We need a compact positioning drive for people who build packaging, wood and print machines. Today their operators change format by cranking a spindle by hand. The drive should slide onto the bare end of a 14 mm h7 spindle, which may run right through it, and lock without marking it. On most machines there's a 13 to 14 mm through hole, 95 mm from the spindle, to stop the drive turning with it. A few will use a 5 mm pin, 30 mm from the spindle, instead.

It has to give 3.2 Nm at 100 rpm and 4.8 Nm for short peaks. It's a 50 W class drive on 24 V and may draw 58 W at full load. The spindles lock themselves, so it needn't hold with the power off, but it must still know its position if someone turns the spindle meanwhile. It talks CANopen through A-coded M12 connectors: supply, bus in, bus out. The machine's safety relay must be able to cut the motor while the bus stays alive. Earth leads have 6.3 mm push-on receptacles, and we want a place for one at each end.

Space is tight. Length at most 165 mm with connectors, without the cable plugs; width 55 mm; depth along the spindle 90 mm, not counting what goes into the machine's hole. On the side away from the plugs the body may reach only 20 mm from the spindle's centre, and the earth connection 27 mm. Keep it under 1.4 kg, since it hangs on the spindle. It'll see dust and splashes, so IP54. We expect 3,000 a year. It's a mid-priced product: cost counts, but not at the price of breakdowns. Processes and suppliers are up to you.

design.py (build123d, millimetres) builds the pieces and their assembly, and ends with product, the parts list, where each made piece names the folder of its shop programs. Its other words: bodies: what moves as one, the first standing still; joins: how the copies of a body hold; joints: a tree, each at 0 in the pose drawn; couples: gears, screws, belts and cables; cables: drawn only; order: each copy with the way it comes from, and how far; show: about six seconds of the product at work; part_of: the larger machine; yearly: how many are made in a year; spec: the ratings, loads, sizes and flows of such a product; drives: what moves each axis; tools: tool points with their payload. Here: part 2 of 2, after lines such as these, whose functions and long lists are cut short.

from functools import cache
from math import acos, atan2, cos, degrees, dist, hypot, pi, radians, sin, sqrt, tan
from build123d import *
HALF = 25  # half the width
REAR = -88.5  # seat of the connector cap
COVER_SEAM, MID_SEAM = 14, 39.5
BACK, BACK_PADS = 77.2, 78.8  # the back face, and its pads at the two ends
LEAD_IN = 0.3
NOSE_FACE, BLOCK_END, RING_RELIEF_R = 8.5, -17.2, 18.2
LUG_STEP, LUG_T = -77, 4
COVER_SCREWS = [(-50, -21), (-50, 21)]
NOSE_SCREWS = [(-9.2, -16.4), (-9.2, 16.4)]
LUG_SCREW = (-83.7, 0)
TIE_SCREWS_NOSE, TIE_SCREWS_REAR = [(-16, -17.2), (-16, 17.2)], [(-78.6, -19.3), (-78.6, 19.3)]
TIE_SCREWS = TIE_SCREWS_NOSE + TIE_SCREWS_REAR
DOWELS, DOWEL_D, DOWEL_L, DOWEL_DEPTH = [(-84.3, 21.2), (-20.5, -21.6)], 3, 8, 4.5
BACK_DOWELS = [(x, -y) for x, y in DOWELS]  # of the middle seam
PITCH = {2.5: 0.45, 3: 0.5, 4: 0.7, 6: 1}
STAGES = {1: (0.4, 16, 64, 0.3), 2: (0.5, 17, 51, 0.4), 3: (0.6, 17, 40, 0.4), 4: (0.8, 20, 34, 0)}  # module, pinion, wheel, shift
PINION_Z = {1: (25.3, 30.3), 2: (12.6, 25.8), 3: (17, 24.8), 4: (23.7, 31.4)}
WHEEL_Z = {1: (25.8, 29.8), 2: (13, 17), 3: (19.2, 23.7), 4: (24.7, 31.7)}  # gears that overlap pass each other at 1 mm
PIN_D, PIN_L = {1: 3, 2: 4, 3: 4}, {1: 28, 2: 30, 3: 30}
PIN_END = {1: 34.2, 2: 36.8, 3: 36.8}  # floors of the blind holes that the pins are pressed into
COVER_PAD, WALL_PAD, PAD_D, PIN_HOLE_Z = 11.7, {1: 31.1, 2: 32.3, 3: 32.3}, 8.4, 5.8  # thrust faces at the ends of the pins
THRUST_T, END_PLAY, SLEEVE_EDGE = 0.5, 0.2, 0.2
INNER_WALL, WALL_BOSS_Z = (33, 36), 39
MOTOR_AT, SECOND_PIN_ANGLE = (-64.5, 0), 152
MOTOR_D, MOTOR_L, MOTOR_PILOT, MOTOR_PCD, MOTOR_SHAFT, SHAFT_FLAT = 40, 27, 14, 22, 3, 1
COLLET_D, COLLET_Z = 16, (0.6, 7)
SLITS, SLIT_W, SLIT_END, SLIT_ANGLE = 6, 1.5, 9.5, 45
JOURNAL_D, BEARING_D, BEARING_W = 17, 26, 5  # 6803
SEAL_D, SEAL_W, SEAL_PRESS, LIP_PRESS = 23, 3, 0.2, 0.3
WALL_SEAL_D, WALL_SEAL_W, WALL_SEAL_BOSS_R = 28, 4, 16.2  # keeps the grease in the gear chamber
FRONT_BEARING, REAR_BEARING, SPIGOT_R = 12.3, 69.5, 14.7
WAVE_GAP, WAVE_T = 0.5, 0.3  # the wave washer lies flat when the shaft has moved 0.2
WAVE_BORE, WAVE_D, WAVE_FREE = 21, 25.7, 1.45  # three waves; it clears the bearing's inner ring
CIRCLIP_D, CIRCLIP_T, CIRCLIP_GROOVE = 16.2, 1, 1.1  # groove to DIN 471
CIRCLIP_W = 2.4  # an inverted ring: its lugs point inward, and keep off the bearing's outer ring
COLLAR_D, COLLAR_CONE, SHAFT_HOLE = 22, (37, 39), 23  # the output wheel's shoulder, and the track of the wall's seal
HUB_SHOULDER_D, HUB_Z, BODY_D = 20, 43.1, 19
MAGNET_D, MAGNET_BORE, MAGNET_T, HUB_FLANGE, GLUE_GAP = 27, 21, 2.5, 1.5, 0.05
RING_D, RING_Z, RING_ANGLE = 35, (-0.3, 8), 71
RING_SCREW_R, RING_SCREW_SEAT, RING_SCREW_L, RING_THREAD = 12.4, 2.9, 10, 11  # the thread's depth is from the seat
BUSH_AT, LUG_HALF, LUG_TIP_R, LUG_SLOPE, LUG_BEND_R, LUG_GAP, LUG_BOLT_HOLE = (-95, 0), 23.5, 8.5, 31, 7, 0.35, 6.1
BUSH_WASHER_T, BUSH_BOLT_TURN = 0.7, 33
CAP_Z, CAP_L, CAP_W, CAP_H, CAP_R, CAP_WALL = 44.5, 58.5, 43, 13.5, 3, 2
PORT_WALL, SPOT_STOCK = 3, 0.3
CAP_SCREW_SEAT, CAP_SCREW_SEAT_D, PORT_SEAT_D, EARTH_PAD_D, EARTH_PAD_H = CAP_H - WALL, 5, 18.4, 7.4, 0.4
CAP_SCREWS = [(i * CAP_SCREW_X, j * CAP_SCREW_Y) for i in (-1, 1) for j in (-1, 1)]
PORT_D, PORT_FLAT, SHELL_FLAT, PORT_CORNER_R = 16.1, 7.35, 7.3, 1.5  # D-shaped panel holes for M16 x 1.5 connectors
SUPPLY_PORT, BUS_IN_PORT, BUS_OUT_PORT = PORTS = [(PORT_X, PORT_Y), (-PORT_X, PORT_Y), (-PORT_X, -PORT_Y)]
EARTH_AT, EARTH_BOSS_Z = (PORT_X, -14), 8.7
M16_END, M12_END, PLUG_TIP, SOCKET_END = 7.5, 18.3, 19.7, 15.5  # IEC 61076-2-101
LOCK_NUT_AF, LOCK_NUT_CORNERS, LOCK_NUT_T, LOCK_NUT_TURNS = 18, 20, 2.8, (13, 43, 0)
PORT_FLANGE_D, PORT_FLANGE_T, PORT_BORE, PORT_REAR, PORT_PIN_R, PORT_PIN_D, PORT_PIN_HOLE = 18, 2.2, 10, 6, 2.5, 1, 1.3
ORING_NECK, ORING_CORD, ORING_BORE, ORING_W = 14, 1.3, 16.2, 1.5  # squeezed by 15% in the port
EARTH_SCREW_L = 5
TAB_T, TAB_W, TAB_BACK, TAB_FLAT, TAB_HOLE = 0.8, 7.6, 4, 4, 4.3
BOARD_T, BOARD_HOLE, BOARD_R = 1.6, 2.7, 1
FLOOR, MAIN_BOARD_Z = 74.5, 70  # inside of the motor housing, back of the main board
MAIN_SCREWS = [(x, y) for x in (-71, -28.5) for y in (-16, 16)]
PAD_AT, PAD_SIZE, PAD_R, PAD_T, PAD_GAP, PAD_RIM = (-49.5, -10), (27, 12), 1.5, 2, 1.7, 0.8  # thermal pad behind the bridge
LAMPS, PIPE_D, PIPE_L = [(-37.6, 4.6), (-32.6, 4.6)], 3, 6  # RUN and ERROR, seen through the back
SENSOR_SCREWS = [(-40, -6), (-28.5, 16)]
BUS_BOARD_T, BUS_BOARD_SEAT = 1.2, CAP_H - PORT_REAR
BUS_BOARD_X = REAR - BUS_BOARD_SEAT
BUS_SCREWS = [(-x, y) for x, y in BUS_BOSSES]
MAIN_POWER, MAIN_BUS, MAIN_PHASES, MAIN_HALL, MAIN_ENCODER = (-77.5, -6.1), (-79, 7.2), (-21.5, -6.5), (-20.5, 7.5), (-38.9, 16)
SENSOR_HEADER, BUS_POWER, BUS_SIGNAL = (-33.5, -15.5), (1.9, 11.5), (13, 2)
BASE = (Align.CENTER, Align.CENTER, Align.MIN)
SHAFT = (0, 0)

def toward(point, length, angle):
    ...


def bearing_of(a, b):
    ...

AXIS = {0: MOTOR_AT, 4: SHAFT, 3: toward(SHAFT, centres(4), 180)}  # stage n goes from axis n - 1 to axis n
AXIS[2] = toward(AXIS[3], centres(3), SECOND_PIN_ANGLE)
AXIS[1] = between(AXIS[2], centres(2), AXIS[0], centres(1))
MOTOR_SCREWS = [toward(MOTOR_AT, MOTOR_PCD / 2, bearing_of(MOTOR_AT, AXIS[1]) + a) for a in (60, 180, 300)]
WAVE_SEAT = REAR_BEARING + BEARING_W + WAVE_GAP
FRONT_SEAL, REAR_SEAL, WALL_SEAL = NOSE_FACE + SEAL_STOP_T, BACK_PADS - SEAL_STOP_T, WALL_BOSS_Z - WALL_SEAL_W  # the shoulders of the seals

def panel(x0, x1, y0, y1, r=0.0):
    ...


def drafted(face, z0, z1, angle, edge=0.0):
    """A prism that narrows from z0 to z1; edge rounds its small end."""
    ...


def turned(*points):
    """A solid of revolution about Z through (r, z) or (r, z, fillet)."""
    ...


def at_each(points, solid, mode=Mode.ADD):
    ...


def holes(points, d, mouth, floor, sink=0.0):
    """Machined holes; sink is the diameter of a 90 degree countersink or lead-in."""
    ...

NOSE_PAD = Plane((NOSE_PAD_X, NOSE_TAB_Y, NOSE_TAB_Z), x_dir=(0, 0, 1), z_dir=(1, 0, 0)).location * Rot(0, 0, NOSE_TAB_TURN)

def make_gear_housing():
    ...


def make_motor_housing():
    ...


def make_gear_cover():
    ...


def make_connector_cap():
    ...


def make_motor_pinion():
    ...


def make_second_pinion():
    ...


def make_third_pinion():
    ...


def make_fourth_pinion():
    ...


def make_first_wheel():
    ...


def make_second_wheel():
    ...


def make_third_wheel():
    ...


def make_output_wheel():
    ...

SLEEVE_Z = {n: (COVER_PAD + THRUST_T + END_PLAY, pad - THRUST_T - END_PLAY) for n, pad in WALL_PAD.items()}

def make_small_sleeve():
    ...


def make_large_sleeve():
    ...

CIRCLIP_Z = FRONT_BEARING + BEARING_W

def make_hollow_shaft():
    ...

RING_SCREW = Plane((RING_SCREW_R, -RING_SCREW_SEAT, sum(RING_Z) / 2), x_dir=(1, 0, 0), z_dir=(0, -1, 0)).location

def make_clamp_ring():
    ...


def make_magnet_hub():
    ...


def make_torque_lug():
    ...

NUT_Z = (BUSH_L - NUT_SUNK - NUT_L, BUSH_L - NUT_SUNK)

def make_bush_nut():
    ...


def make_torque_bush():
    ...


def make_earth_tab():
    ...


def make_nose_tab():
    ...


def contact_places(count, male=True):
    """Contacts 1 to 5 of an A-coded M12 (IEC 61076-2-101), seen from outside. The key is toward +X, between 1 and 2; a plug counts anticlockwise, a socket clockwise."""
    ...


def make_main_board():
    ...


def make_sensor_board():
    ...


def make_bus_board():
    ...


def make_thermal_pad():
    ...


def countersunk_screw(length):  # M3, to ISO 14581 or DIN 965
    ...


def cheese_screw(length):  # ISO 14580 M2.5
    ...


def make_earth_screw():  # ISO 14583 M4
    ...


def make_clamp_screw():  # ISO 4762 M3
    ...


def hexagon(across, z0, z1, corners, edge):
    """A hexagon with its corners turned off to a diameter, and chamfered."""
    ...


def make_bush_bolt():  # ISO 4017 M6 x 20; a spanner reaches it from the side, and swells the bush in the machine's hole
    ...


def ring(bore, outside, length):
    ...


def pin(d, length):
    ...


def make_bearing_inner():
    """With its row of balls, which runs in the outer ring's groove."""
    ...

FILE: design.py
def make_bearing_outer():
    r, lip, w = BEARING_D / 2, 11.6, BEARING_W
    return turned((lip, 0), (r, 0), (r, w), (lip, w), (lip, w - 0.3), (9.8, w - 0.3), (9.8, w - 1.65), (10.55, w - 1.65), (10.55, 1.65), (9.8, 1.65), (9.8, 0.3), (lip, 0.3))


def lip_seal(bore, outside, width):
    """Its back is at z = 0."""
    r, shaft = (outside + SEAL_PRESS) / 2, bore / 2
    return turned((shaft + 0.6, 0), (r, 0), (r, width), (r - 0.9, width), (r - 0.9, 0.9), (shaft + 1.2, 0.9), (shaft + 0.7, width - 0.2), (shaft - LIP_PRESS, width - 0.6))


def make_shaft_seal():
    return lip_seal(JOURNAL_D, SEAL_D, SEAL_W)


def make_wall_seal():
    return lip_seal(COLLAR_D, WALL_SEAL_D, WALL_SEAL_W)


def make_light_pipe():  # its ribs are drawn as a plain shank
    r = PIPE_D / 2 + 0.03
    return turned((0, -PIPE_L), (r - LEAD_IN, -PIPE_L), (r, LEAD_IN - PIPE_L), (r, 0), (1.9, 0), (1.9, 0.8, 0.5), (0, 0.8))


def make_circlip():  # inverted ring AV 17 x 1; its back and its two lugs bear on the groove's floor
    r, taper = CIRCLIP_D / 2, 0.6
    with BuildPart() as clip:
        with BuildSketch():
            Circle(r + CIRCLIP_W)
            with Locations((taper, 0)):
                Circle(r + taper, mode=Mode.SUBTRACT)
            with Locations(*[toward(SHAFT, r + CIRCLIP_W / 2, a) for a in (-12, 12)]):
                Rectangle(CIRCLIP_W, CIRCLIP_W)
                Circle(0.65, mode=Mode.SUBTRACT)
            Circle(r + CIRCLIP_W, mode=Mode.INTERSECT)
            Circle(r, mode=Mode.SUBTRACT)
            add(panel(0, 12, -0.8, 0.8), mode=Mode.SUBTRACT)
        extrude(amount=CIRCLIP_T)
    return clip.part


def make_wave_washer():  # drawn without its waves and 0.2 into the bearing's outer ring
    return ring(WAVE_BORE, WAVE_D, WAVE_GAP + 0.2)


def make_magnet_ring():
    bore, r = MAGNET_BORE / 2, MAGNET_D / 2
    return turned((bore, 0), (r, 0), (r, MAGNET_T), (bore + LEAD_IN, MAGNET_T), (bore, MAGNET_T - LEAD_IN))


def make_motor_stator():
    r, pilot, lead = MOTOR_D / 2, (MOTOR_PILOT - 0.02) / 2, MOTOR_L - 3
    with BuildPart() as case:
        add(turned((1.6, -2), (pilot - LEAD_IN, -2), (pilot, LEAD_IN - 2), (pilot, 0), (r - 0.5, 0), (r, 0.5), (r, MOTOR_L - 0.5), (r - 0.5, MOTOR_L),
                   (0, MOTOR_L), (0, lead), (8.3, lead), (8.3, 6), (1.6, 6)))
        holes([(x - MOTOR_AT[0], y) for x, y in MOTOR_SCREWS], 3, 0, 4.5)
    return case.part


def make_motor_rotor():
    r, end = MOTOR_SHAFT / 2, PINION_Z[1][0] - INNER_WALL[1]
    with BuildPart() as rotor:
        add(turned((0, end), (r - 0.2, end), (r, end + 0.2), (r, 6.1), (8, 6.1), (8, MOTOR_L - 3.1), (0, MOTOR_L - 3.1)))
        add(drafted(panel(SHAFT_FLAT, 2 * r, -r, r), end, PINION_Z[1][1] - INNER_WALL[1], 0), mode=Mode.SUBTRACT)
    return rotor.part


def thread_crests(d, pitch, z0, z1):
    """(r, z) along the bare part of a connector's thread."""
    count = int((z1 - z0) / pitch)
    return [p for k in range(count) for p in ((d / 2, z0 + (k + 0.1) * pitch), (d / 2 - 0.5 * pitch, z0 + (k + 0.55) * pitch), (d / 2, z0 + (k + 1) * pitch))]


def connector_shell(front):
    """The metal body of a rear-mounted M12 connector; z = 0 is the outside of the cap."""
    r, neck, back, root = PORT_FLANGE_D / 2, ORING_NECK / 2, -PORT_WALL - PORT_FLANGE_T, ORING_W - PORT_WALL
    with BuildPart() as shell:
        add(turned((PORT_BORE / 2, back), (r, back), (r, -PORT_WALL), (neck, -PORT_WALL), (neck, root), (8, root), *thread_crests(16, 1.5, LOCK_NUT_T, M16_END), (7.2, M16_END), *front))
        add(drafted(panel(-8, 8, SHELL_FLAT, 9), root, M16_END + 0.1, 0), mode=Mode.SUBTRACT)
    return shell.part


def make_plug_shell():
    return connector_shell([(6, M16_END), *thread_crests(12, 1, M16_END + 0.1, M12_END), (5.5, M12_END), (PORT_BORE / 2, M12_END)])


def make_socket_shell():
    return connector_shell([(7, M16_END), (7, SOCKET_END), (6, SOCKET_END), (6, M16_END + 1), (PORT_BORE / 2, M16_END + 1)])


def contacts(count, z0, z1):
    at_each(contact_places(count), pin(PORT_PIN_D, z1 - z0).moved(Location((0, 0, z0))))


def plug_insert(count):
    r = PORT_BORE / 2
    with BuildPart() as insert:
        add(turned((0, -PORT_REAR), (r, -PORT_REAR), (r, M12_END), (5.15, M12_END), (5.15, PLUG_TIP, 0.3), (4.2, PLUG_TIP), (4.2, 9), (0, 9)))
        add(drafted(panel(3.4, 4.6, -0.6, 0.6), 9, PLUG_TIP, 0))  # coding rib
        contacts(count, -PORT_REAR - BUS_BOARD_T - 1, PLUG_TIP - 3.5)
    return insert.part


def make_socket_insert():
    r = PORT_BORE / 2
    with BuildPart() as insert:
        add(turned((0, -PORT_REAR), (r, -PORT_REAR), (r, M16_END), (4.05, M16_END), (4.05, SOCKET_END - 0.7), (0, SOCKET_END - 0.7)))
        holes(contact_places(5), PORT_PIN_D, SOCKET_END, M16_END)
        add(drafted(panel(3.3, 4.6, -0.7, 0.7), M16_END, SOCKET_END, 0), mode=Mode.SUBTRACT)  # keyway
        contacts(5, -PORT_REAR - BUS_BOARD_T - 1, 0)
    return insert.part


def make_lock_nut():
    with BuildPart() as nut:
        add(hexagon(LOCK_NUT_AF, 0, LOCK_NUT_T, LOCK_NUT_CORNERS, 0.3))
        holes([SHAFT], 16, 0, LOCK_NUT_T)
    return nut.part


def make_protective_cap():
    r, high = 7.2, 6.5
    with BuildPart() as cap:
        add(turned((4.3, -5.5), (6, -5.5), (6, 0), (r, 0), (r, high, 0.6), (5.7, high), (5.5, high - 0.3), (0, high - 0.3), (0, 0), (4.3, 0)))
        with BuildSketch():
            with PolarLocations(r + 0.1, 44):
                Rectangle(0.65, 0.65, rotation=45)
        extrude(amount=high, mode=Mode.SUBTRACT)
        with BuildSketch(Plane.XY.offset(high)):
            Rectangle(1.2, 10)
            Rectangle(3.4, 1.2)
        extrude(amount=-2, mode=Mode.SUBTRACT)
    return cap.part


def make_o_ring():
    with BuildPart() as seal:
        Torus((ORING_NECK + ORING_CORD) / 2, ORING_CORD / 2)
    return seal.part


def header(body, plug, latch, upright):
    """A keyed header with its plug: (length, width, height) of each, and of the latch if it stands out. A lying one opens toward +X; an upright one has its latch there."""
    with BuildPart() as part:
        Box(*body, align=BASE)
        with Locations((0, 0, body[2]) if upright else ((body[0] + plug[0]) / 2, 0, (body[2] - plug[2]) / 2)):
            Box(*plug, align=BASE)
        if latch:
            with Locations(((plug[0] + latch[0]) / 2, 0, body[2] - latch[2] / 2) if upright else (body[0] / 2, 0, body[2])):
                Box(*latch, align=BASE)
    return part.part


POWER_LYING = ((7.7, 12, 2), (2.5, 10, 1.8), None)  # Pico-Lock 2.0, 4 poles; it locks at its sides
PHASE_UPRIGHT = ((4.4, 12.6, 9.9), (3.9, 9.8, 6.5), (2.9, 3.4, 10))  # Micro-Fit 3.0, 3 poles
SIGNAL_LYING, SIGNAL_UPRIGHT = ((4.1, 10.8, 4.2), (3, 8.8, 3), (3, 3, 0.7)), ((4.2, 10.8, 4.1), (3, 8.8, 3), (1.4, 3, 2))  # JST GH, 6 poles
ENCODER_UPRIGHT = ((4.2, 13.3, 4.1), (3, 11.3, 3), (1.4, 3, 2))  # JST GH, 8 poles

# ======== Places ========

DRIVE = Location((0, 0, HALF), (-90, 0, 0))
CAP = DRIVE * Plane((REAR, 0, CAP_Z), x_dir=(0, 0, -1), z_dir=(-1, 0, 0)).location
MAIN = DRIVE * Location((0, 0, MAIN_BOARD_Z), (180, 0, 0))
SENSOR = DRIVE * Location((0, 0, MID_SEAM))
BUS = DRIVE * Plane((BUS_BOARD_X, 0, CAP_Z), x_dir=(0, 0, 1), z_dir=(1, 0, 0)).location


def at(point, z=0.0, turn=0.0, frame=DRIVE):
    return frame * Location((*point, z), turn)


def facing_front(point, z):
    return at(point, z) * Rot(180, 0, 0)


def on_cap(point, z=0.0, turn=0.0):
    return at(point, CAP_H + z, turn, CAP)


def on_main(point, turn=0.0):
    return at((point[0], -point[1]), BOARD_T, turn, MAIN)


def pinion_place(stage):
    """A tooth points at the wheel."""
    return at(AXIS[stage - 1], 0, bearing_of(AXIS[stage - 1], AXIS[stage]))


def wheel_place(stage):
    """A gap points at the pinion."""
    return at(AXIS[stage], 0, bearing_of(AXIS[stage], AXIS[stage - 1]) + 180 / STAGES[stage][2])


if __name__ == "__main__":
    dowel, large_pin, large_sleeve = pin(DOWEL_D, DOWEL_L), pin(4, PIN_L[2]), make_large_sleeve()
    small_washer, large_washer, light_pipe = ring(3.05, 6, THRUST_T), ring(4.05, 8, THRUST_T), make_light_pipe()
    inner, outer, seal, earth_screw = make_bearing_inner(), make_bearing_outer(), make_shaft_seal(), make_earth_screw()
    motor_screw, nose_screw, cover_screw, tie_screw = (countersunk_screw(n) for n in (6, 12, 20, 45))
    bus_screw, board_screw, cap_screw = (cheese_screw(n) for n in (5, 6, 16))
    plug_shell, lock_nut, o_ring = make_plug_shell(), make_lock_nut(), make_o_ring()
    power_header, signal_header, encoder_header = header(*POWER_LYING, False), header(*SIGNAL_LYING, False), header(*ENCODER_UPRIGHT, True)
    assembly = Compound(children=[
        DRIVE * make_gear_housing(),  # Gear housing-1
        DRIVE * make_gear_cover(),  # Gear cover-1
        DRIVE * make_motor_housing(),  # Motor housing-1
        CAP * make_connector_cap(),  # Connector cap-1
        *[at(p, z - DOWEL_L / 2) * dowel for z, pair in ((COVER_SEAM, DOWELS), (MID_SEAM, BACK_DOWELS)) for p in pair],  # Dowel
        *[facing_front(p, 0) * cover_screw for p in COVER_SCREWS + [LUG_SCREW]],  # Cover screw
        *[facing_front(p, NOSE_FACE) * nose_screw for p in NOSE_SCREWS],  # Nose screw
        *[at(p, BACK if p in TIE_SCREWS_NOSE else BACK_PADS) * tie_screw for p in TIE_SCREWS],  # Tie screw
        *[at(p, CAP_SCREW_SEAT, 0, CAP) * cap_screw for p in CAP_SCREWS],  # Cap screw
        at(MOTOR_AT, INNER_WALL[1]) * make_motor_stator(),  # Motor stator-1
        pinion_place(1) * Location((0, 0, INNER_WALL[1])) * make_motor_rotor(),  # Motor rotor-1
        *[facing_front(p, INNER_WALL[0]) * motor_screw for p in MOTOR_SCREWS],  # Motor screw
        pinion_place(1) * make_motor_pinion(),  # Motor pinion-1
        wheel_place(1) * make_first_wheel(),  # First wheel-1
        pinion_place(2) * make_second_pinion(),  # Second pinion-1
        wheel_place(2) * make_second_wheel(),  # Second wheel-1
        pinion_place(3) * make_third_pinion(),  # Third pinion-1
        wheel_place(3) * make_third_wheel(),  # Third wheel-1
        pinion_place(4) * make_fourth_pinion(),  # Fourth pinion-1
        wheel_place(4) * make_output_wheel(),  # Output wheel-1
        at(AXIS[1], SLEEVE_Z[1][0]) * make_small_sleeve(),  # Small sleeve-1
        at(AXIS[2], SLEEVE_Z[2][0]) * large_sleeve,  # Large sleeve-1
        facing_front(AXIS[3], SLEEVE_Z[3][1]) * large_sleeve,  # Large sleeve-2
        at(AXIS[1], PIN_END[1] - PIN_L[1]) * pin(3, PIN_L[1]),  # Small gear pin-1
        *[at(AXIS[n], PIN_END[n] - PIN_L[n]) * large_pin for n in (2, 3)],  # Large gear pin
        *[at(AXIS[1], z) * small_washer for z in (WALL_PAD[1] - THRUST_T, COVER_PAD)],  # Small thrust washer
        *[at(AXIS[n], z) * large_washer for z in (WALL_PAD[2] - THRUST_T, COVER_PAD) for n in (2, 3)],  # Large thrust washer
        at(SHAFT, 0, SLIT_ANGLE) * make_hollow_shaft(),  # Hollow shaft-1
        at(SHAFT, 0, RING_ANGLE) * make_clamp_ring(),  # Clamp ring-1
        at(SHAFT, 0, RING_ANGLE) * RING_SCREW * make_clamp_screw(),  # Clamp screw-1
        at(SHAFT, CIRCLIP_Z) * make_circlip(),  # Circlip-1
        *[at(SHAFT, z) * inner for z in (FRONT_BEARING, REAR_BEARING)],  # Bearing inner ring
        *[at(SHAFT, z) * outer for z in (FRONT_BEARING, REAR_BEARING)],  # Bearing outer ring
        facing_front(SHAFT, WAVE_SEAT) * make_wave_washer(),  # Wave washer-1
        at(SHAFT, FRONT_SEAL) * seal,  # Shaft seal-1
        facing_front(SHAFT, REAR_SEAL) * seal,  # Shaft seal-2
        facing_front(SHAFT, WALL_BOSS_Z) * make_wall_seal(),  # Wall seal-1
        at(SHAFT, HUB_Z) * make_magnet_hub(),  # Magnet hub-1
        at(SHAFT, HUB_Z) * make_magnet_ring(),  # Magnet ring-1
        DRIVE * make_torque_lug(),  # Torque lug-1
        facing_front(BUSH_AT, 0) * make_torque_bush(),  # Torque bush-1
        facing_front(BUSH_AT, 0) * make_bush_nut(),  # Bush nut-1
        at(BUSH_AT, LUG_T) * ring(6.4, 11, BUSH_WASHER_T),  # Bush washer-1
        at(BUSH_AT, LUG_T + BUSH_WASHER_T, BUSH_BOLT_TURN) * make_bush_bolt(),  # Bush bolt-1
        MAIN * make_main_board(),  # Main board-1
        SENSOR * make_sensor_board(),  # Sensor board-1
        BUS * make_bus_board(),  # Bus board-1
        at(PAD_AT, MAIN_BOARD_Z) * make_thermal_pad(),  # Thermal pad-1
        *[facing_front(p, MAIN_BOARD_Z - BOARD_T) * board_screw for p in MAIN_SCREWS],  # Board screw
        *[at(p, MID_SEAM + BOARD_T) * board_screw for p in SENSOR_SCREWS],  # Board screw
        *[at(p, BUS_BOARD_T, 0, BUS) * bus_screw for p in BUS_SCREWS],  # Bus board screw
        *[at(p, BACK) * light_pipe for p in LAMPS],  # Light pipe
        on_main(MAIN_POWER, 180) * power_header,  # Power header-1
        at(BUS_POWER, BUS_BOARD_T, 180, BUS) * power_header,  # Power header-2
        on_main(MAIN_PHASES, 180) * header(*PHASE_UPRIGHT, True),  # Phase header-1
        on_main(MAIN_BUS, 180) * signal_header,  # Bus header-1
        at(BUS_SIGNAL, BUS_BOARD_T, -90, BUS) * signal_header,  # Bus header-2
        on_main(MAIN_HALL, 180) * header(*SIGNAL_UPRIGHT, True),  # Sensor header-1
        on_main(MAIN_ENCODER, 90) * encoder_header,  # Encoder header-1
        at(SENSOR_HEADER, BOARD_T, 90, SENSOR) * encoder_header,  # Encoder header-2
        on_cap(SUPPLY_PORT) * plug_shell,  # Supply plug shell-1
        on_cap(SUPPLY_PORT) * plug_insert(4),  # Supply plug insert-1
        on_cap(BUS_IN_PORT) * plug_shell,  # Bus plug shell-1
        on_cap(BUS_IN_PORT) * plug_insert(5),  # Bus plug insert-1
        on_cap(BUS_OUT_PORT) * make_socket_shell(),  # Bus socket shell-1
        on_cap(BUS_OUT_PORT) * make_socket_insert(),  # Bus socket insert-1
        on_cap(BUS_OUT_PORT, SOCKET_END, 15) * make_protective_cap(),  # Protective cap-1
        *[on_cap(p, 0, turn) * lock_nut for p, turn in zip(PORTS, LOCK_NUT_TURNS)],  # Lock nut
        *[on_cap(p, ORING_W / 2 - PORT_WALL) * o_ring for p in PORTS],  # O-ring
        on_cap(EARTH_AT, EARTH_PAD_H) * make_earth_tab(),  # Earth tab-1
        DRIVE * NOSE_PAD * make_nose_tab(),  # Nose tab-1
        on_cap(EARTH_AT, EARTH_PAD_H + TAB_T) * earth_screw,  # Earth screw-1
        DRIVE * NOSE_PAD * Location((0, 0, TAB_T)) * earth_screw,  # Earth screw-2
    ])


# ======== Product ========

FRONT, BACKWARD, OUTWARD, INWARD, NOSEWARD = [0, -1, 0], [0, 1, 0], [-1, 0, 0], [1, 0, 0], [1, 0, 0]
BLACK = "#3c3f42 paint"
RATIO = {n: teeth / pinion_count for n, (_, pinion_count, teeth, _) in STAGES.items()}
GEAR_BODIES = {0: "motor rotor", 1: "gear 1", 2: "gear 2", 3: "gear 3", 4: "output"}
PINIONS = {1: "Motor pinion-1", 2: "Second pinion-1", 3: "Third pinion-1", 4: "Fourth pinion-1"}
WHEELS = {1: "First wheel-1", 2: "Second wheel-1", 3: "Third wheel-1", 4: "Output wheel-1"}
SLEEVES = {1: "Small sleeve-1", 2: "Large sleeve-1", 3: "Large sleeve-2"}
GEAR_PINS = ["Small gear pin-1", "Large gear pin-1", "Large gear pin-2"]
SEAMS = [("Gear cover-1", "Gear housing-1"), ("Motor housing-1", "Gear housing-1"), ("Connector cap-1", "Gear housing-1"), ("Connector cap-1", "Motor housing-1")]
CONNECTORS = ["Supply plug", "Bus plug", "Bus socket"]
MOTOR = "brushless DC motor 24 V 50 W, 40 x 27, 4800 rpm, 0.10 Nm, with Hall sensors and ball bearings"
SUPPLY_PLUG, BUS_PLUG, BUS_SOCKET = (f"M12 A-coded panel {kind}, rear-mounted in M16x1.5 with a flat, 4 A, board pins" for kind in ("plug, 4 poles", "plug, 5 poles", "socket, 5 poles"))


def world(x, y, z):
    return [x, z, HALF - y]


def copies(name, *numbers):
    return [f"{name}-{n}" for n in numbers]


def thread(d, z0, z1, male=True, point=SHAFT, pitch=None):
    return {"male": male, "d": d, "pitch": pitch or PITCH[d], "from": [*point, z0], "to": [*point, z1]}


def made(folder, material, finish, **more):
    return {"folder": folder, "material": material, "finish": finish, **more}


def bought(name, material, finish, grams, *threads, **more):
    return {"bought": name, "material": material, "finish": finish, "grams": grams, **({"threads": list(threads)} if threads else {}), **more}


def countersunk(length, standard="ISO 14581"):
    return bought(f"{standard} M3x{length} hexalobular countersunk screw, with locking patch", "steel", "zinc steel", round(0.15 + 0.045 * length, 1), thread(3, -1.5, -length))


def cheese_head(length):
    return bought(f"ISO 14580 M2.5x{length} hexalobular cheese head screw, with locking patch", "steel", "zinc steel", round(0.2 + 0.03 * length, 1), thread(2.5, 0, -length))


def shell(name, *threads):
    return bought(name, "brass", "nickel", 14, thread(16, ORING_W - PORT_WALL, M16_END, pitch=1.5), *threads)


def lead(d, finish, *points):
    """A lead through (X, Y, Z, way) of the drive."""
    return {"d": d, "finish": finish, "through": [["frame", world(x, y, z), [way[0], way[2], -way[1]]] for x, y, z, way in points]}


def motor_side(y):
    return MOTOR_AT[0] + sqrt((MOTOR_D / 2) ** 2 - y**2)


def put(what, way, travel):
    return {"put": what if isinstance(what, list) else [what], "from": way, "travel": travel}


def group(name, first, *steps):
    return {"group": name, "steps": [{"put": first if isinstance(first, list) else [first]}, *steps]}


def compound_gear(n):
    return group(f"gear {n}", PINIONS[n + 1], put(WHEELS[n], BACKWARD if n == 1 else FRONT, 10), put(SLEEVES[n], FRONT if n == 3 else BACKWARD, 25))


MAIN_FACE, BUS_FACE, SENSOR_FACE = MAIN_BOARD_Z - BOARD_T, BUS_BOARD_X + BUS_BOARD_T, MID_SEAM + BOARD_T
POWER_REACH, SIGNAL_REACH = (body[0] / 2 + plug[0] for body, plug, _ in (POWER_LYING, SIGNAL_LYING))
POWER_MID, SIGNAL_MID = (body[2] / 2 for body, _, _ in (POWER_LYING, SIGNAL_LYING))
PHASE_TOP, SIGNAL_TOP = (body[2] + plug[2] for body, plug, _ in (PHASE_UPRIGHT, SIGNAL_UPRIGHT))
POWER_POLES, PHASE_POLES = (-3, -1, 1, 3), (-3, 0, 3)  # across the plugs
REARWARD, FORWARD, DOWN_Z, UP_Z, UP_Y, DOWN_Y = (-1, 0, 0), (1, 0, 0), (0, 0, -1), (0, 0, 1), (0, -1, 0), (0, 1, 0)

def supply_lead(k, colour):
    """From the main board through the window, along the cap's seat, and back in a hairpin to the bus board."""
    out, back, seat = MAIN_POWER[1], -BUS_POWER[1], REAR - 0.8
    return lead(1.1, colour, (MAIN_POWER[0] - POWER_REACH, out + k, MAIN_FACE - POWER_MID, REARWARD), (seat, out + k, 62, DOWN_Z), (seat, out + 0.65 * k, 37, DOWN_Z), (seat, out + k, 28, DOWN_Z),
                (seat - 1.8, (out + back) / 2 + k, 24.7, (-0.6, -0.8, 0)), (seat - 3.6, back + k, 28, UP_Z), (BUS_FACE + POWER_MID, back + k, CAP_Z + BUS_POWER[0] - POWER_REACH, UP_Z))


def phase_lead(k, colour):
    """From the main board once round the room between motor and shaft."""
    (x, y), lane = MAIN_PHASES, 0.55 * k
    return lead(1.5, colour, (x, y + k, MAIN_FACE - PHASE_TOP, DOWN_Z), (-26.2, y + k, 47.3, REARWARD), (-39.5 + lane, 1, 47.3, DOWN_Y), (-39.5 + lane, 9, 47.3, DOWN_Y), (-32.5, 16 - lane, 47.6, FORWARD),
                (-25.5 - lane, 9, 49, UP_Y), (-25.5 - lane, -4, 50.6, UP_Y), (-32.5, -11 + lane, 50.6, REARWARD), (motor_side(-11 + lane), -11 + lane, 50.6, REARWARD))


product = {
    "name": "Positioning drive",
    "yearly": 3000,
    "pieces": {
        "Gear housing": made("gear_housing", "zinc", BLACK),
        "Motor housing": made("motor_housing", "zinc", BLACK),
        "Gear cover": made("gear_cover", "aluminium A380", BLACK),
        "Connector cap": made("connector_cap", "aluminium A380", BLACK),
        "Hollow shaft": made("hollow_shaft", "alloy steel 42CrMo4", "blackened steel"),
        "Clamp ring": made("clamp_ring", "stainless steel 303", "stainless steel"),  # from cold-drawn bar
        **{name[:-2]: made(name[:-2].lower().replace(" ", "_"), "case-hardening steel 16MnCr5", "steel") for name in (*PINIONS.values(), *WHEELS.values())},
        "Small sleeve": made("small_sleeve", "phosphor bronze", "bronze"),
        "Large sleeve": made("large_sleeve", "phosphor bronze", "bronze"),
        "Magnet hub": made("magnet_hub", "free-cutting steel 11SMnPb30", "zinc steel"),
        "Torque lug": made("torque_lug", "aluminium 6061-T6", "aluminium"),
        "Torque bush": made("torque_bush", "rubber CR", "black rubber"),
        "Bush nut": made("bush_nut", "brass C360", "brass", threads=[thread(6, *NUT_Z, male=False)]),
        "Earth tab": made("earth_tab", "brass C260", "nickel"),
        "Nose tab": made("nose_tab", "brass C260", "brass"),
        "Main board": made("main_board", "FR4", "green"),
        "Sensor board": made("sensor_board", "FR4", "green"),
        "Bus board": made("bus_board", "FR4", "green"),
        "Thermal pad": made("thermal_pad", "silicone", "#7f9bb5 rubber"),
        "Motor stator": bought(MOTOR, "steel", "aluminium", 166, *[thread(3, 0, 4.5, False, (x - MOTOR_AT[0], y)) for x, y in MOTOR_SCREWS]),
        "Motor rotor": bought(MOTOR, "steel", "steel", 32),
        "Bearing inner ring": {"bought": "BEARING 6803"},
        "Bearing outer ring": {"bought": "BEARING 6803"},
        "Shaft seal": bought("radial shaft seal G 17x23x3, NBR", "rubber NBR", "black rubber", 1.3),
        "Wall seal": bought("radial shaft seal G 22x28x4, NBR", "rubber NBR", "black rubber", 1.8),
        "Circlip": bought("inverted circlip AV 17x1, for a groove to DIN 471", "spring steel", "blackened steel", 0.8, flexible=True),
        "Wave washer": bought(f"wave spring washer {WAVE_BORE}x{WAVE_D}x{WAVE_T} for bearing 6803, 3 waves, {WAVE_FREE} free, 40 N at {WAVE_GAP}", "spring steel", "steel", 0.4, flexible=True),
        "Magnet ring": bought("multipole ring magnet 21x27x2.5, bonded NdFeB, 12 poles", "ferrite", "#2a2a2a plastic", 3.4),
        "Dowel": {"bought": "ISO2338 3x8"},
        "Small gear pin": bought("hardened and ground dowel pin ISO 8734 3x28", "bearing steel 100Cr6", "steel", 1.5),
        "Large gear pin": bought("hardened and ground dowel pin ISO 8734 4x30", "bearing steel 100Cr6", "steel", 2.9),
        "Small thrust washer": bought("shim washer DIN 988 3x6x0.5", "spring steel", "steel", 0.08),
        "Large thrust washer": bought("shim washer DIN 988 4x8x0.5", "spring steel", "steel", 0.15),
        "Motor screw": countersunk(6),
        "Nose screw": countersunk(12),
        "Cover screw": countersunk(20),
        "Tie screw": countersunk(45, "DIN 965"),
        "Board screw": cheese_head(6),
        "Bus board screw": cheese_head(5),
        "Cap screw": cheese_head(16),
        "Earth screw": bought(f"ISO 14583 M4x{EARTH_SCREW_L} hexalobular pan head screw, with sealing and locking patch", "steel", "zinc steel", 1.2, thread(4, 0, -EARTH_SCREW_L)),
        "Clamp screw": {"bought": f"ISO4762 M3x{RING_SCREW_L}"},  # class 12.9, tightened to 2 Nm
        "Bush bolt": {"bought": "ISO4017 M6x20", "finish": "zinc steel"},
        "Bush washer": bought("serrated lock washer DIN 6798 M6", "spring steel", "zinc steel", 0.4),  # drawn without its teeth
        "Supply plug shell": shell(SUPPLY_PLUG, thread(12, M16_END, M12_END, pitch=1)),
        "Supply plug insert": bought(SUPPLY_PLUG, "PA6", "black plastic", 2),
        "Bus plug shell": shell(BUS_PLUG, thread(12, M16_END, M12_END, pitch=1)),
        "Bus plug insert": bought(BUS_PLUG, "PA6", "black plastic", 2),
        "Bus socket shell": shell(BUS_SOCKET, thread(12, SOCKET_END, M16_END + 1, False, pitch=1)),
        "Bus socket insert": bought(BUS_SOCKET, "PA6", "black plastic", 2),
        "Lock nut": bought(f"lock nut M16x1.5, {LOCK_NUT_AF} across flats", "brass", "nickel", 2.1, thread(16, 0, LOCK_NUT_T, False, pitch=1.5)),
        "Protective cap": bought("M12 protective screw cap", "PA6", "black plastic", 1.5, thread(12, 0, -5.5, pitch=1)),
        "O-ring": {"bought": f"ORING {ORING_NECK}x{ORING_CORD}", "material": "rubber NBR"},
        "Light pipe": bought(f"press-in light pipe {PIPE_D} x {PIPE_L}, with a sealing head", "PC", "clear", 0.07),
        # Each header is one piece with the plug of its lead
        "Power header": bought("Pico-Lock 2.0 right-angle header with locking plug, 4 poles, 6.5 A", "PA6", "black plastic", 0.4),
        "Phase header": bought("Micro-Fit 3.0 upright header with latching plug, 3 poles, 5 A", "PA6", "black plastic", 1.2),
        "Bus header": bought("JST GH right-angle header with latching plug, 6 poles", "PA6", "#e8e0c8 plastic", 0.3),
        "Sensor header": bought("JST GH upright header with latching plug, 6 poles", "PA6", "#e8e0c8 plastic", 0.3),
        "Encoder header": bought("JST GH upright header with latching plug, 8 poles", "PA6", "#e8e0c8 plastic", 0.4),
    },
    "bodies": {
        "frame": ["Gear housing-1"],
        "output": ["Hollow shaft-1", "Clamp ring-1", "Clamp screw-1", "Circlip-1", WHEELS[4], "Magnet hub-1", "Magnet ring-1", *copies("Bearing inner ring", 1, 2)],
        **{GEAR_BODIES[n]: [WHEELS[n], PINIONS[n + 1], SLEEVES[n]] for n in SLEEVES},
        "motor rotor": ["Motor rotor-1", PINIONS[1]],
    },
    "joins": [
        *[[part, "Gear housing-1", "press"] for part in GEAR_PINS + copies("Dowel", 1, 2, 3, 4)],
        [PINIONS[1], "Motor rotor-1", "glue"],  # the flat carries the torque
        *[[a, b, "glue"] for a, b in SEAMS],  # liquid sealant, not glue: the screws carry the load
        *[[WHEELS[n], PINIONS[n + 1], "press"] for n in SLEEVES],
        *[[SLEEVES[n], PINIONS[n + 1], "glue"] for n in SLEEVES],  # retaining compound; the gear seats on the collar
        *[[part, "Hollow shaft-1", "press"] for part in (WHEELS[4], *copies("Bearing inner ring", 1, 2))],
        ["Circlip-1", "Hollow shaft-1", "snap"],
        ["Clamp ring-1", "Hollow shaft-1", "clamp"],
        ["Magnet hub-1", "Hollow shaft-1", "glue"],
        ["Magnet ring-1", "Magnet hub-1", "glue"],
        ["Shaft seal-1", "Gear cover-1", "press"],
        *[[part, "Motor housing-1", "press"] for part in ("Shaft seal-2", *copies("Light pipe", 1, 2))],
        ["Wall seal-1", "Gear housing-1", "press"],
        ["Torque bush-1", "Bush nut-1", "overmould"],
        *[[f"{name} insert-1", "Bus board-1", "solder"] for name in CONNECTORS],
        *[[part, "Bus board-1", "solder"] for part in ("Power header-2", "Bus header-2")],
        *[[part, "Main board-1", "solder"] for part in ("Power header-1", "Bus header-1", "Phase header-1", "Sensor header-1", "Encoder header-1")],
        ["Encoder header-2", "Sensor board-1", "solder"],
    ],
    "joints": [{"name": GEAR_BODIES[n], "type": "hinge", "on": "frame", "moves": GEAR_BODIES[n], "at": world(*AXIS[n], WHEEL_Z[4][0]), "axis": BACKWARD} for n in (4, 3, 2, 1, 0)],
    "couples": [{"follows": GEAR_BODIES[n - 1], "drive": GEAR_BODIES[n], "ratio": -RATIO[n], "between": [PINIONS[n], WHEELS[n]]} for n in (4, 3, 2, 1)],
    # Greased teeth, sleeves and three lip seals leave about 0.72: the motor's 0.10 Nm x 48 x 0.72 = 3.45 Nm at 4800 / 48 = 100 rpm; the current limit of 3.4 A gives 4.9 Nm
    "drives": [{"joint": "output", "by": ["Motor stator-1", "Motor rotor-1"], "rated": 3.2, "peak": 4.8, "speed": 600, "brake": False}],
    "tools": [{"on": "Hollow shaft-1", "at": world(*SHAFT, COLLET_Z[0]), "payload_kg": 0}],  # it carries no weight; its load is the spindle's torque, under "loads"
    # Rails
    #   24 V power stage, 2.4 A rated, 3.4 A peak: supply plug pin 1, 3.5 A fuse and reverse-blocking transistor of the bus board, red lead, bridge
    #   24 V control, 60 mA: supply plug pin 2, 0.5 A fuse and damping resistor of the bus board, orange lead, a diode on each board; pins 3 and 4 and the two black leads return both
    #   12 V, 10 mA: regulator on the main board, for the three gate drivers and the motor's Hall sensors
    #   3.3 V, 30 mA: step-down converter on the main board for controller, memory, lamps and sensor board; a regulator on the bus board for the transceiver
    #   3 V, a few microamperes: cell on the bus board, through the violet and blue leads to the turn counter, which watches it; it is changed with the cap lifted and the supply on
    # The supply leads are 0.34 mm2. Motor: six-transistor bridge of the main board, three phase leads of 0.5 mm2. Hall sensors: controller inputs, grey lead.
    # Encoder: sensor board, blue lead to the controller. CANopen: bus plug and socket, transceiver, violet lead to the controller.
    # Node number and bit rate are set over the bus (LSS, CiA 305); the last drive of a line takes a terminating plug. The screen is earthed at a screw of the bus board.
    # There is no brake, fan or stop button: the machine's safety relay cuts the power-stage rail, and the control rail keeps the bus alive.
    # Each lead lies in a bow or loop, long enough to be plugged in before its housing is closed. The cores of a signal lead are drawn as one
    "cables": [
        *[supply_lead(k, f"{colour} plastic") for k, colour in zip(POWER_POLES, ("red", "black", "black", "orange"))],
        *[phase_lead(k, f"{colour} plastic") for k, colour in zip(PHASE_POLES, ("red", "black", "white"))],
        lead(1.5, "#7a4fa0 plastic", (MAIN_BUS[0] - SIGNAL_REACH, MAIN_BUS[1], MAIN_FACE - SIGNAL_MID, REARWARD), (-90, 13, 66.3, DOWN_Y), (-90.8, 17.8, 61.5, DOWN_Z), (-92, 13, 56.7, UP_Y),
             (BUS_FACE + SIGNAL_MID, SIGNAL_REACH - BUS_SIGNAL[1], CAP_Z + BUS_SIGNAL[0], UP_Y)),
        lead(2, "grey plastic", (*MAIN_HALL, MAIN_FACE - SIGNAL_TOP, DOWN_Z), (-26.8, 7.5, 55.2, REARWARD), (-33.5, 7.5, 55.2, REARWARD), (-40, 1, 55.2, UP_Y), (-40, -3, 55.2, UP_Y),
             (-33.5, -9.5, 54.6, FORWARD), (-27.3, -3, 53, DOWN_Y), (-27.3, 7, 52.9, DOWN_Y), (-33.5, 13.5, 52.9, REARWARD), (motor_side(13.5), 13.5, 52.9, REARWARD)),
        lead(1.8, "#3465a4 plastic", (*MAIN_ENCODER, MAIN_FACE - SIGNAL_TOP, DOWN_Z), (-44.8, 17.5, 55.4, REARWARD), (-50.6, 19.5, 49.8, DOWN_Z), (-44.8, 20, 44.2, FORWARD), (-30, 19.5, 44.2, FORWARD),
             (-21, 10.5, 44.8, UP_Y), (-21, -11, 44.8, UP_Y), (-22, -17, 50.3, UP_Z), (-27.8, -16.5, 55.8, REARWARD), (*SENSOR_HEADER, SENSOR_FACE + SIGNAL_TOP, DOWN_Z)),
    ],
    "order": [
        {"put": ["Gear housing-1"]},
        put(copies("Dowel", 1, 2), FRONT, 10),
        put(copies("Dowel", 3, 4), BACKWARD, 10),
        put(GEAR_PINS, FRONT, 35),
        put("Wall seal-1", BACKWARD, 10),
        group("motor", ["Motor stator-1", "Motor rotor-1"], put(PINIONS[1], FRONT, 10)),
        put("@motor", BACKWARD, 20),
        put(copies("Motor screw", 1, 2, 3), FRONT, 35),
        # The seals' lips, the sleeves' pockets, the pins and the washers are greased as they go in
        group("shaft", "Hollow shaft-1", put(WHEELS[4], FRONT, 35)),
        put("@shaft", FRONT, 80),
        group("sensor board", "Sensor board-1", put("Encoder header-2", BACKWARD, 5)),
        put("@sensor board", BACKWARD, 45),
        put(copies("Board screw", 5, 6), BACKWARD, 45),
        group("magnet", "Magnet hub-1", put("Magnet ring-1", FRONT, 5)),
        put("@magnet", BACKWARD, 40),
        # The gear chamber is still open and empty: a tube anvil on the output wheel's face takes the force, through the shaft's collar
        put(["Bearing inner ring-2", "Bearing outer ring-2"], BACKWARD, 15),
        put(["Small thrust washer-1", *copies("Large thrust washer", 1, 2)], FRONT, 30),
        compound_gear(1),
        put("@gear 1", FRONT, 30),
        compound_gear(3),
        put("@gear 3", FRONT, 35),
        compound_gear(2),
        put("@gear 2", FRONT, 35),
        put(["Small thrust washer-2", *copies("Large thrust washer", 3, 4)], FRONT, 15),
        put("Circlip-1", FRONT, 20),
        put(["Bearing inner ring-1", "Bearing outer ring-1"], FRONT, 20),  # the shaft's tail stands on the anvil
        # The teeth get 8 g of synthetic gear grease, NLGI 2, for life
        group("cover", "Gear cover-1", put("Shaft seal-1", BACKWARD, 12)),
        put("@cover", FRONT, 20),
        put(copies("Cover screw", 1, 2) + copies("Nose screw", 1, 2), FRONT, 25),
        group("main board", "Main board-1", put(["Power header-1", "Bus header-1", "Phase header-1", "Sensor header-1", "Encoder header-1"], FRONT, 5)),
        group("motor housing", "Motor housing-1", put(copies("Light pipe", 1, 2), BACKWARD, 10), put("Shaft seal-2", FRONT, 42), put(["Thermal pad-1", "Wave washer-1"], FRONT, 40),
              put("@main board", FRONT, 35), put(copies("Board screw", 1, 2, 3, 4), FRONT, 40)),
        # The motor housing lies open beside the drive while its leads are plugged in
        put("@motor housing", BACKWARD, 45),
        put(copies("Tie screw", 1, 2, 3, 4), BACKWARD, 50),
        *[group(name.lower(), [f"{name} shell-1", f"{name} insert-1"], put(f"O-ring-{k + 1}", OUTWARD, 25)) for k, name in enumerate(CONNECTORS)],
        group("bus board", "Bus board-1", put(["Power header-2", "Bus header-2"], INWARD, 5)),
        group("cap", "Connector cap-1", *[step for k, name in enumerate(CONNECTORS) for step in (put(f"@{name.lower()}", INWARD, 35), put(f"Lock nut-{k + 1}", OUTWARD, 25))],
              put("@bus board", INWARD, 12), put(copies("Bus board screw", 1, 2), INWARD, 12)),
        put("@cap", OUTWARD, 20),
        put(copies("Cap screw", 1, 2, 3, 4), OUTWARD, 40),
        put("Earth tab-1", OUTWARD, 25),
        put("Earth screw-1", OUTWARD, 30),
        put("Protective cap-1", OUTWARD, 12),
        put("Nose tab-1", NOSEWARD, 5),
        put("Earth screw-2", NOSEWARD, 15),
        group("bush", "Bush nut-1", put("Torque bush-1", BACKWARD, 15)),
        group("torque support", "Torque lug-1", put("@bush", FRONT, 5), put("Bush washer-1", BACKWARD, 5), put("Bush bolt-1", BACKWARD, 25)),
        put("@torque support", FRONT, 15),
        put("Cover screw-3", FRONT, 35),
        group("clamp", "Clamp ring-1", put("Clamp screw-1", [sin(radians(RING_ANGLE)), 0, cos(radians(RING_ANGLE))], 25)),
        put("@clamp", FRONT, 12),
    ],
    "show": [{"move": {"output": 810}, "seconds": 2.2}, {"move": {"output": 720}, "seconds": 0.8}, {"move": {"output": -90}, "seconds": 2.2}, {"move": {"output": 0}, "seconds": 0.8}],
    "part_of": "format adjustment of a packaging machine",
    "spec": {
        "grams": 1150, "volts": 24, "watts": 58, "ip": 54,  # mass and sealing class are estimates
        "mates": [["Supply plug shell-1", "M12x1"], ["Bus plug shell-1", "M12x1"]],
        "loads": [{"joint": "output", "newton_metres": 3.2}, {"on": "Torque bush-1", "newtons": 34, "way": [0, 0, 1]}],
    },
}
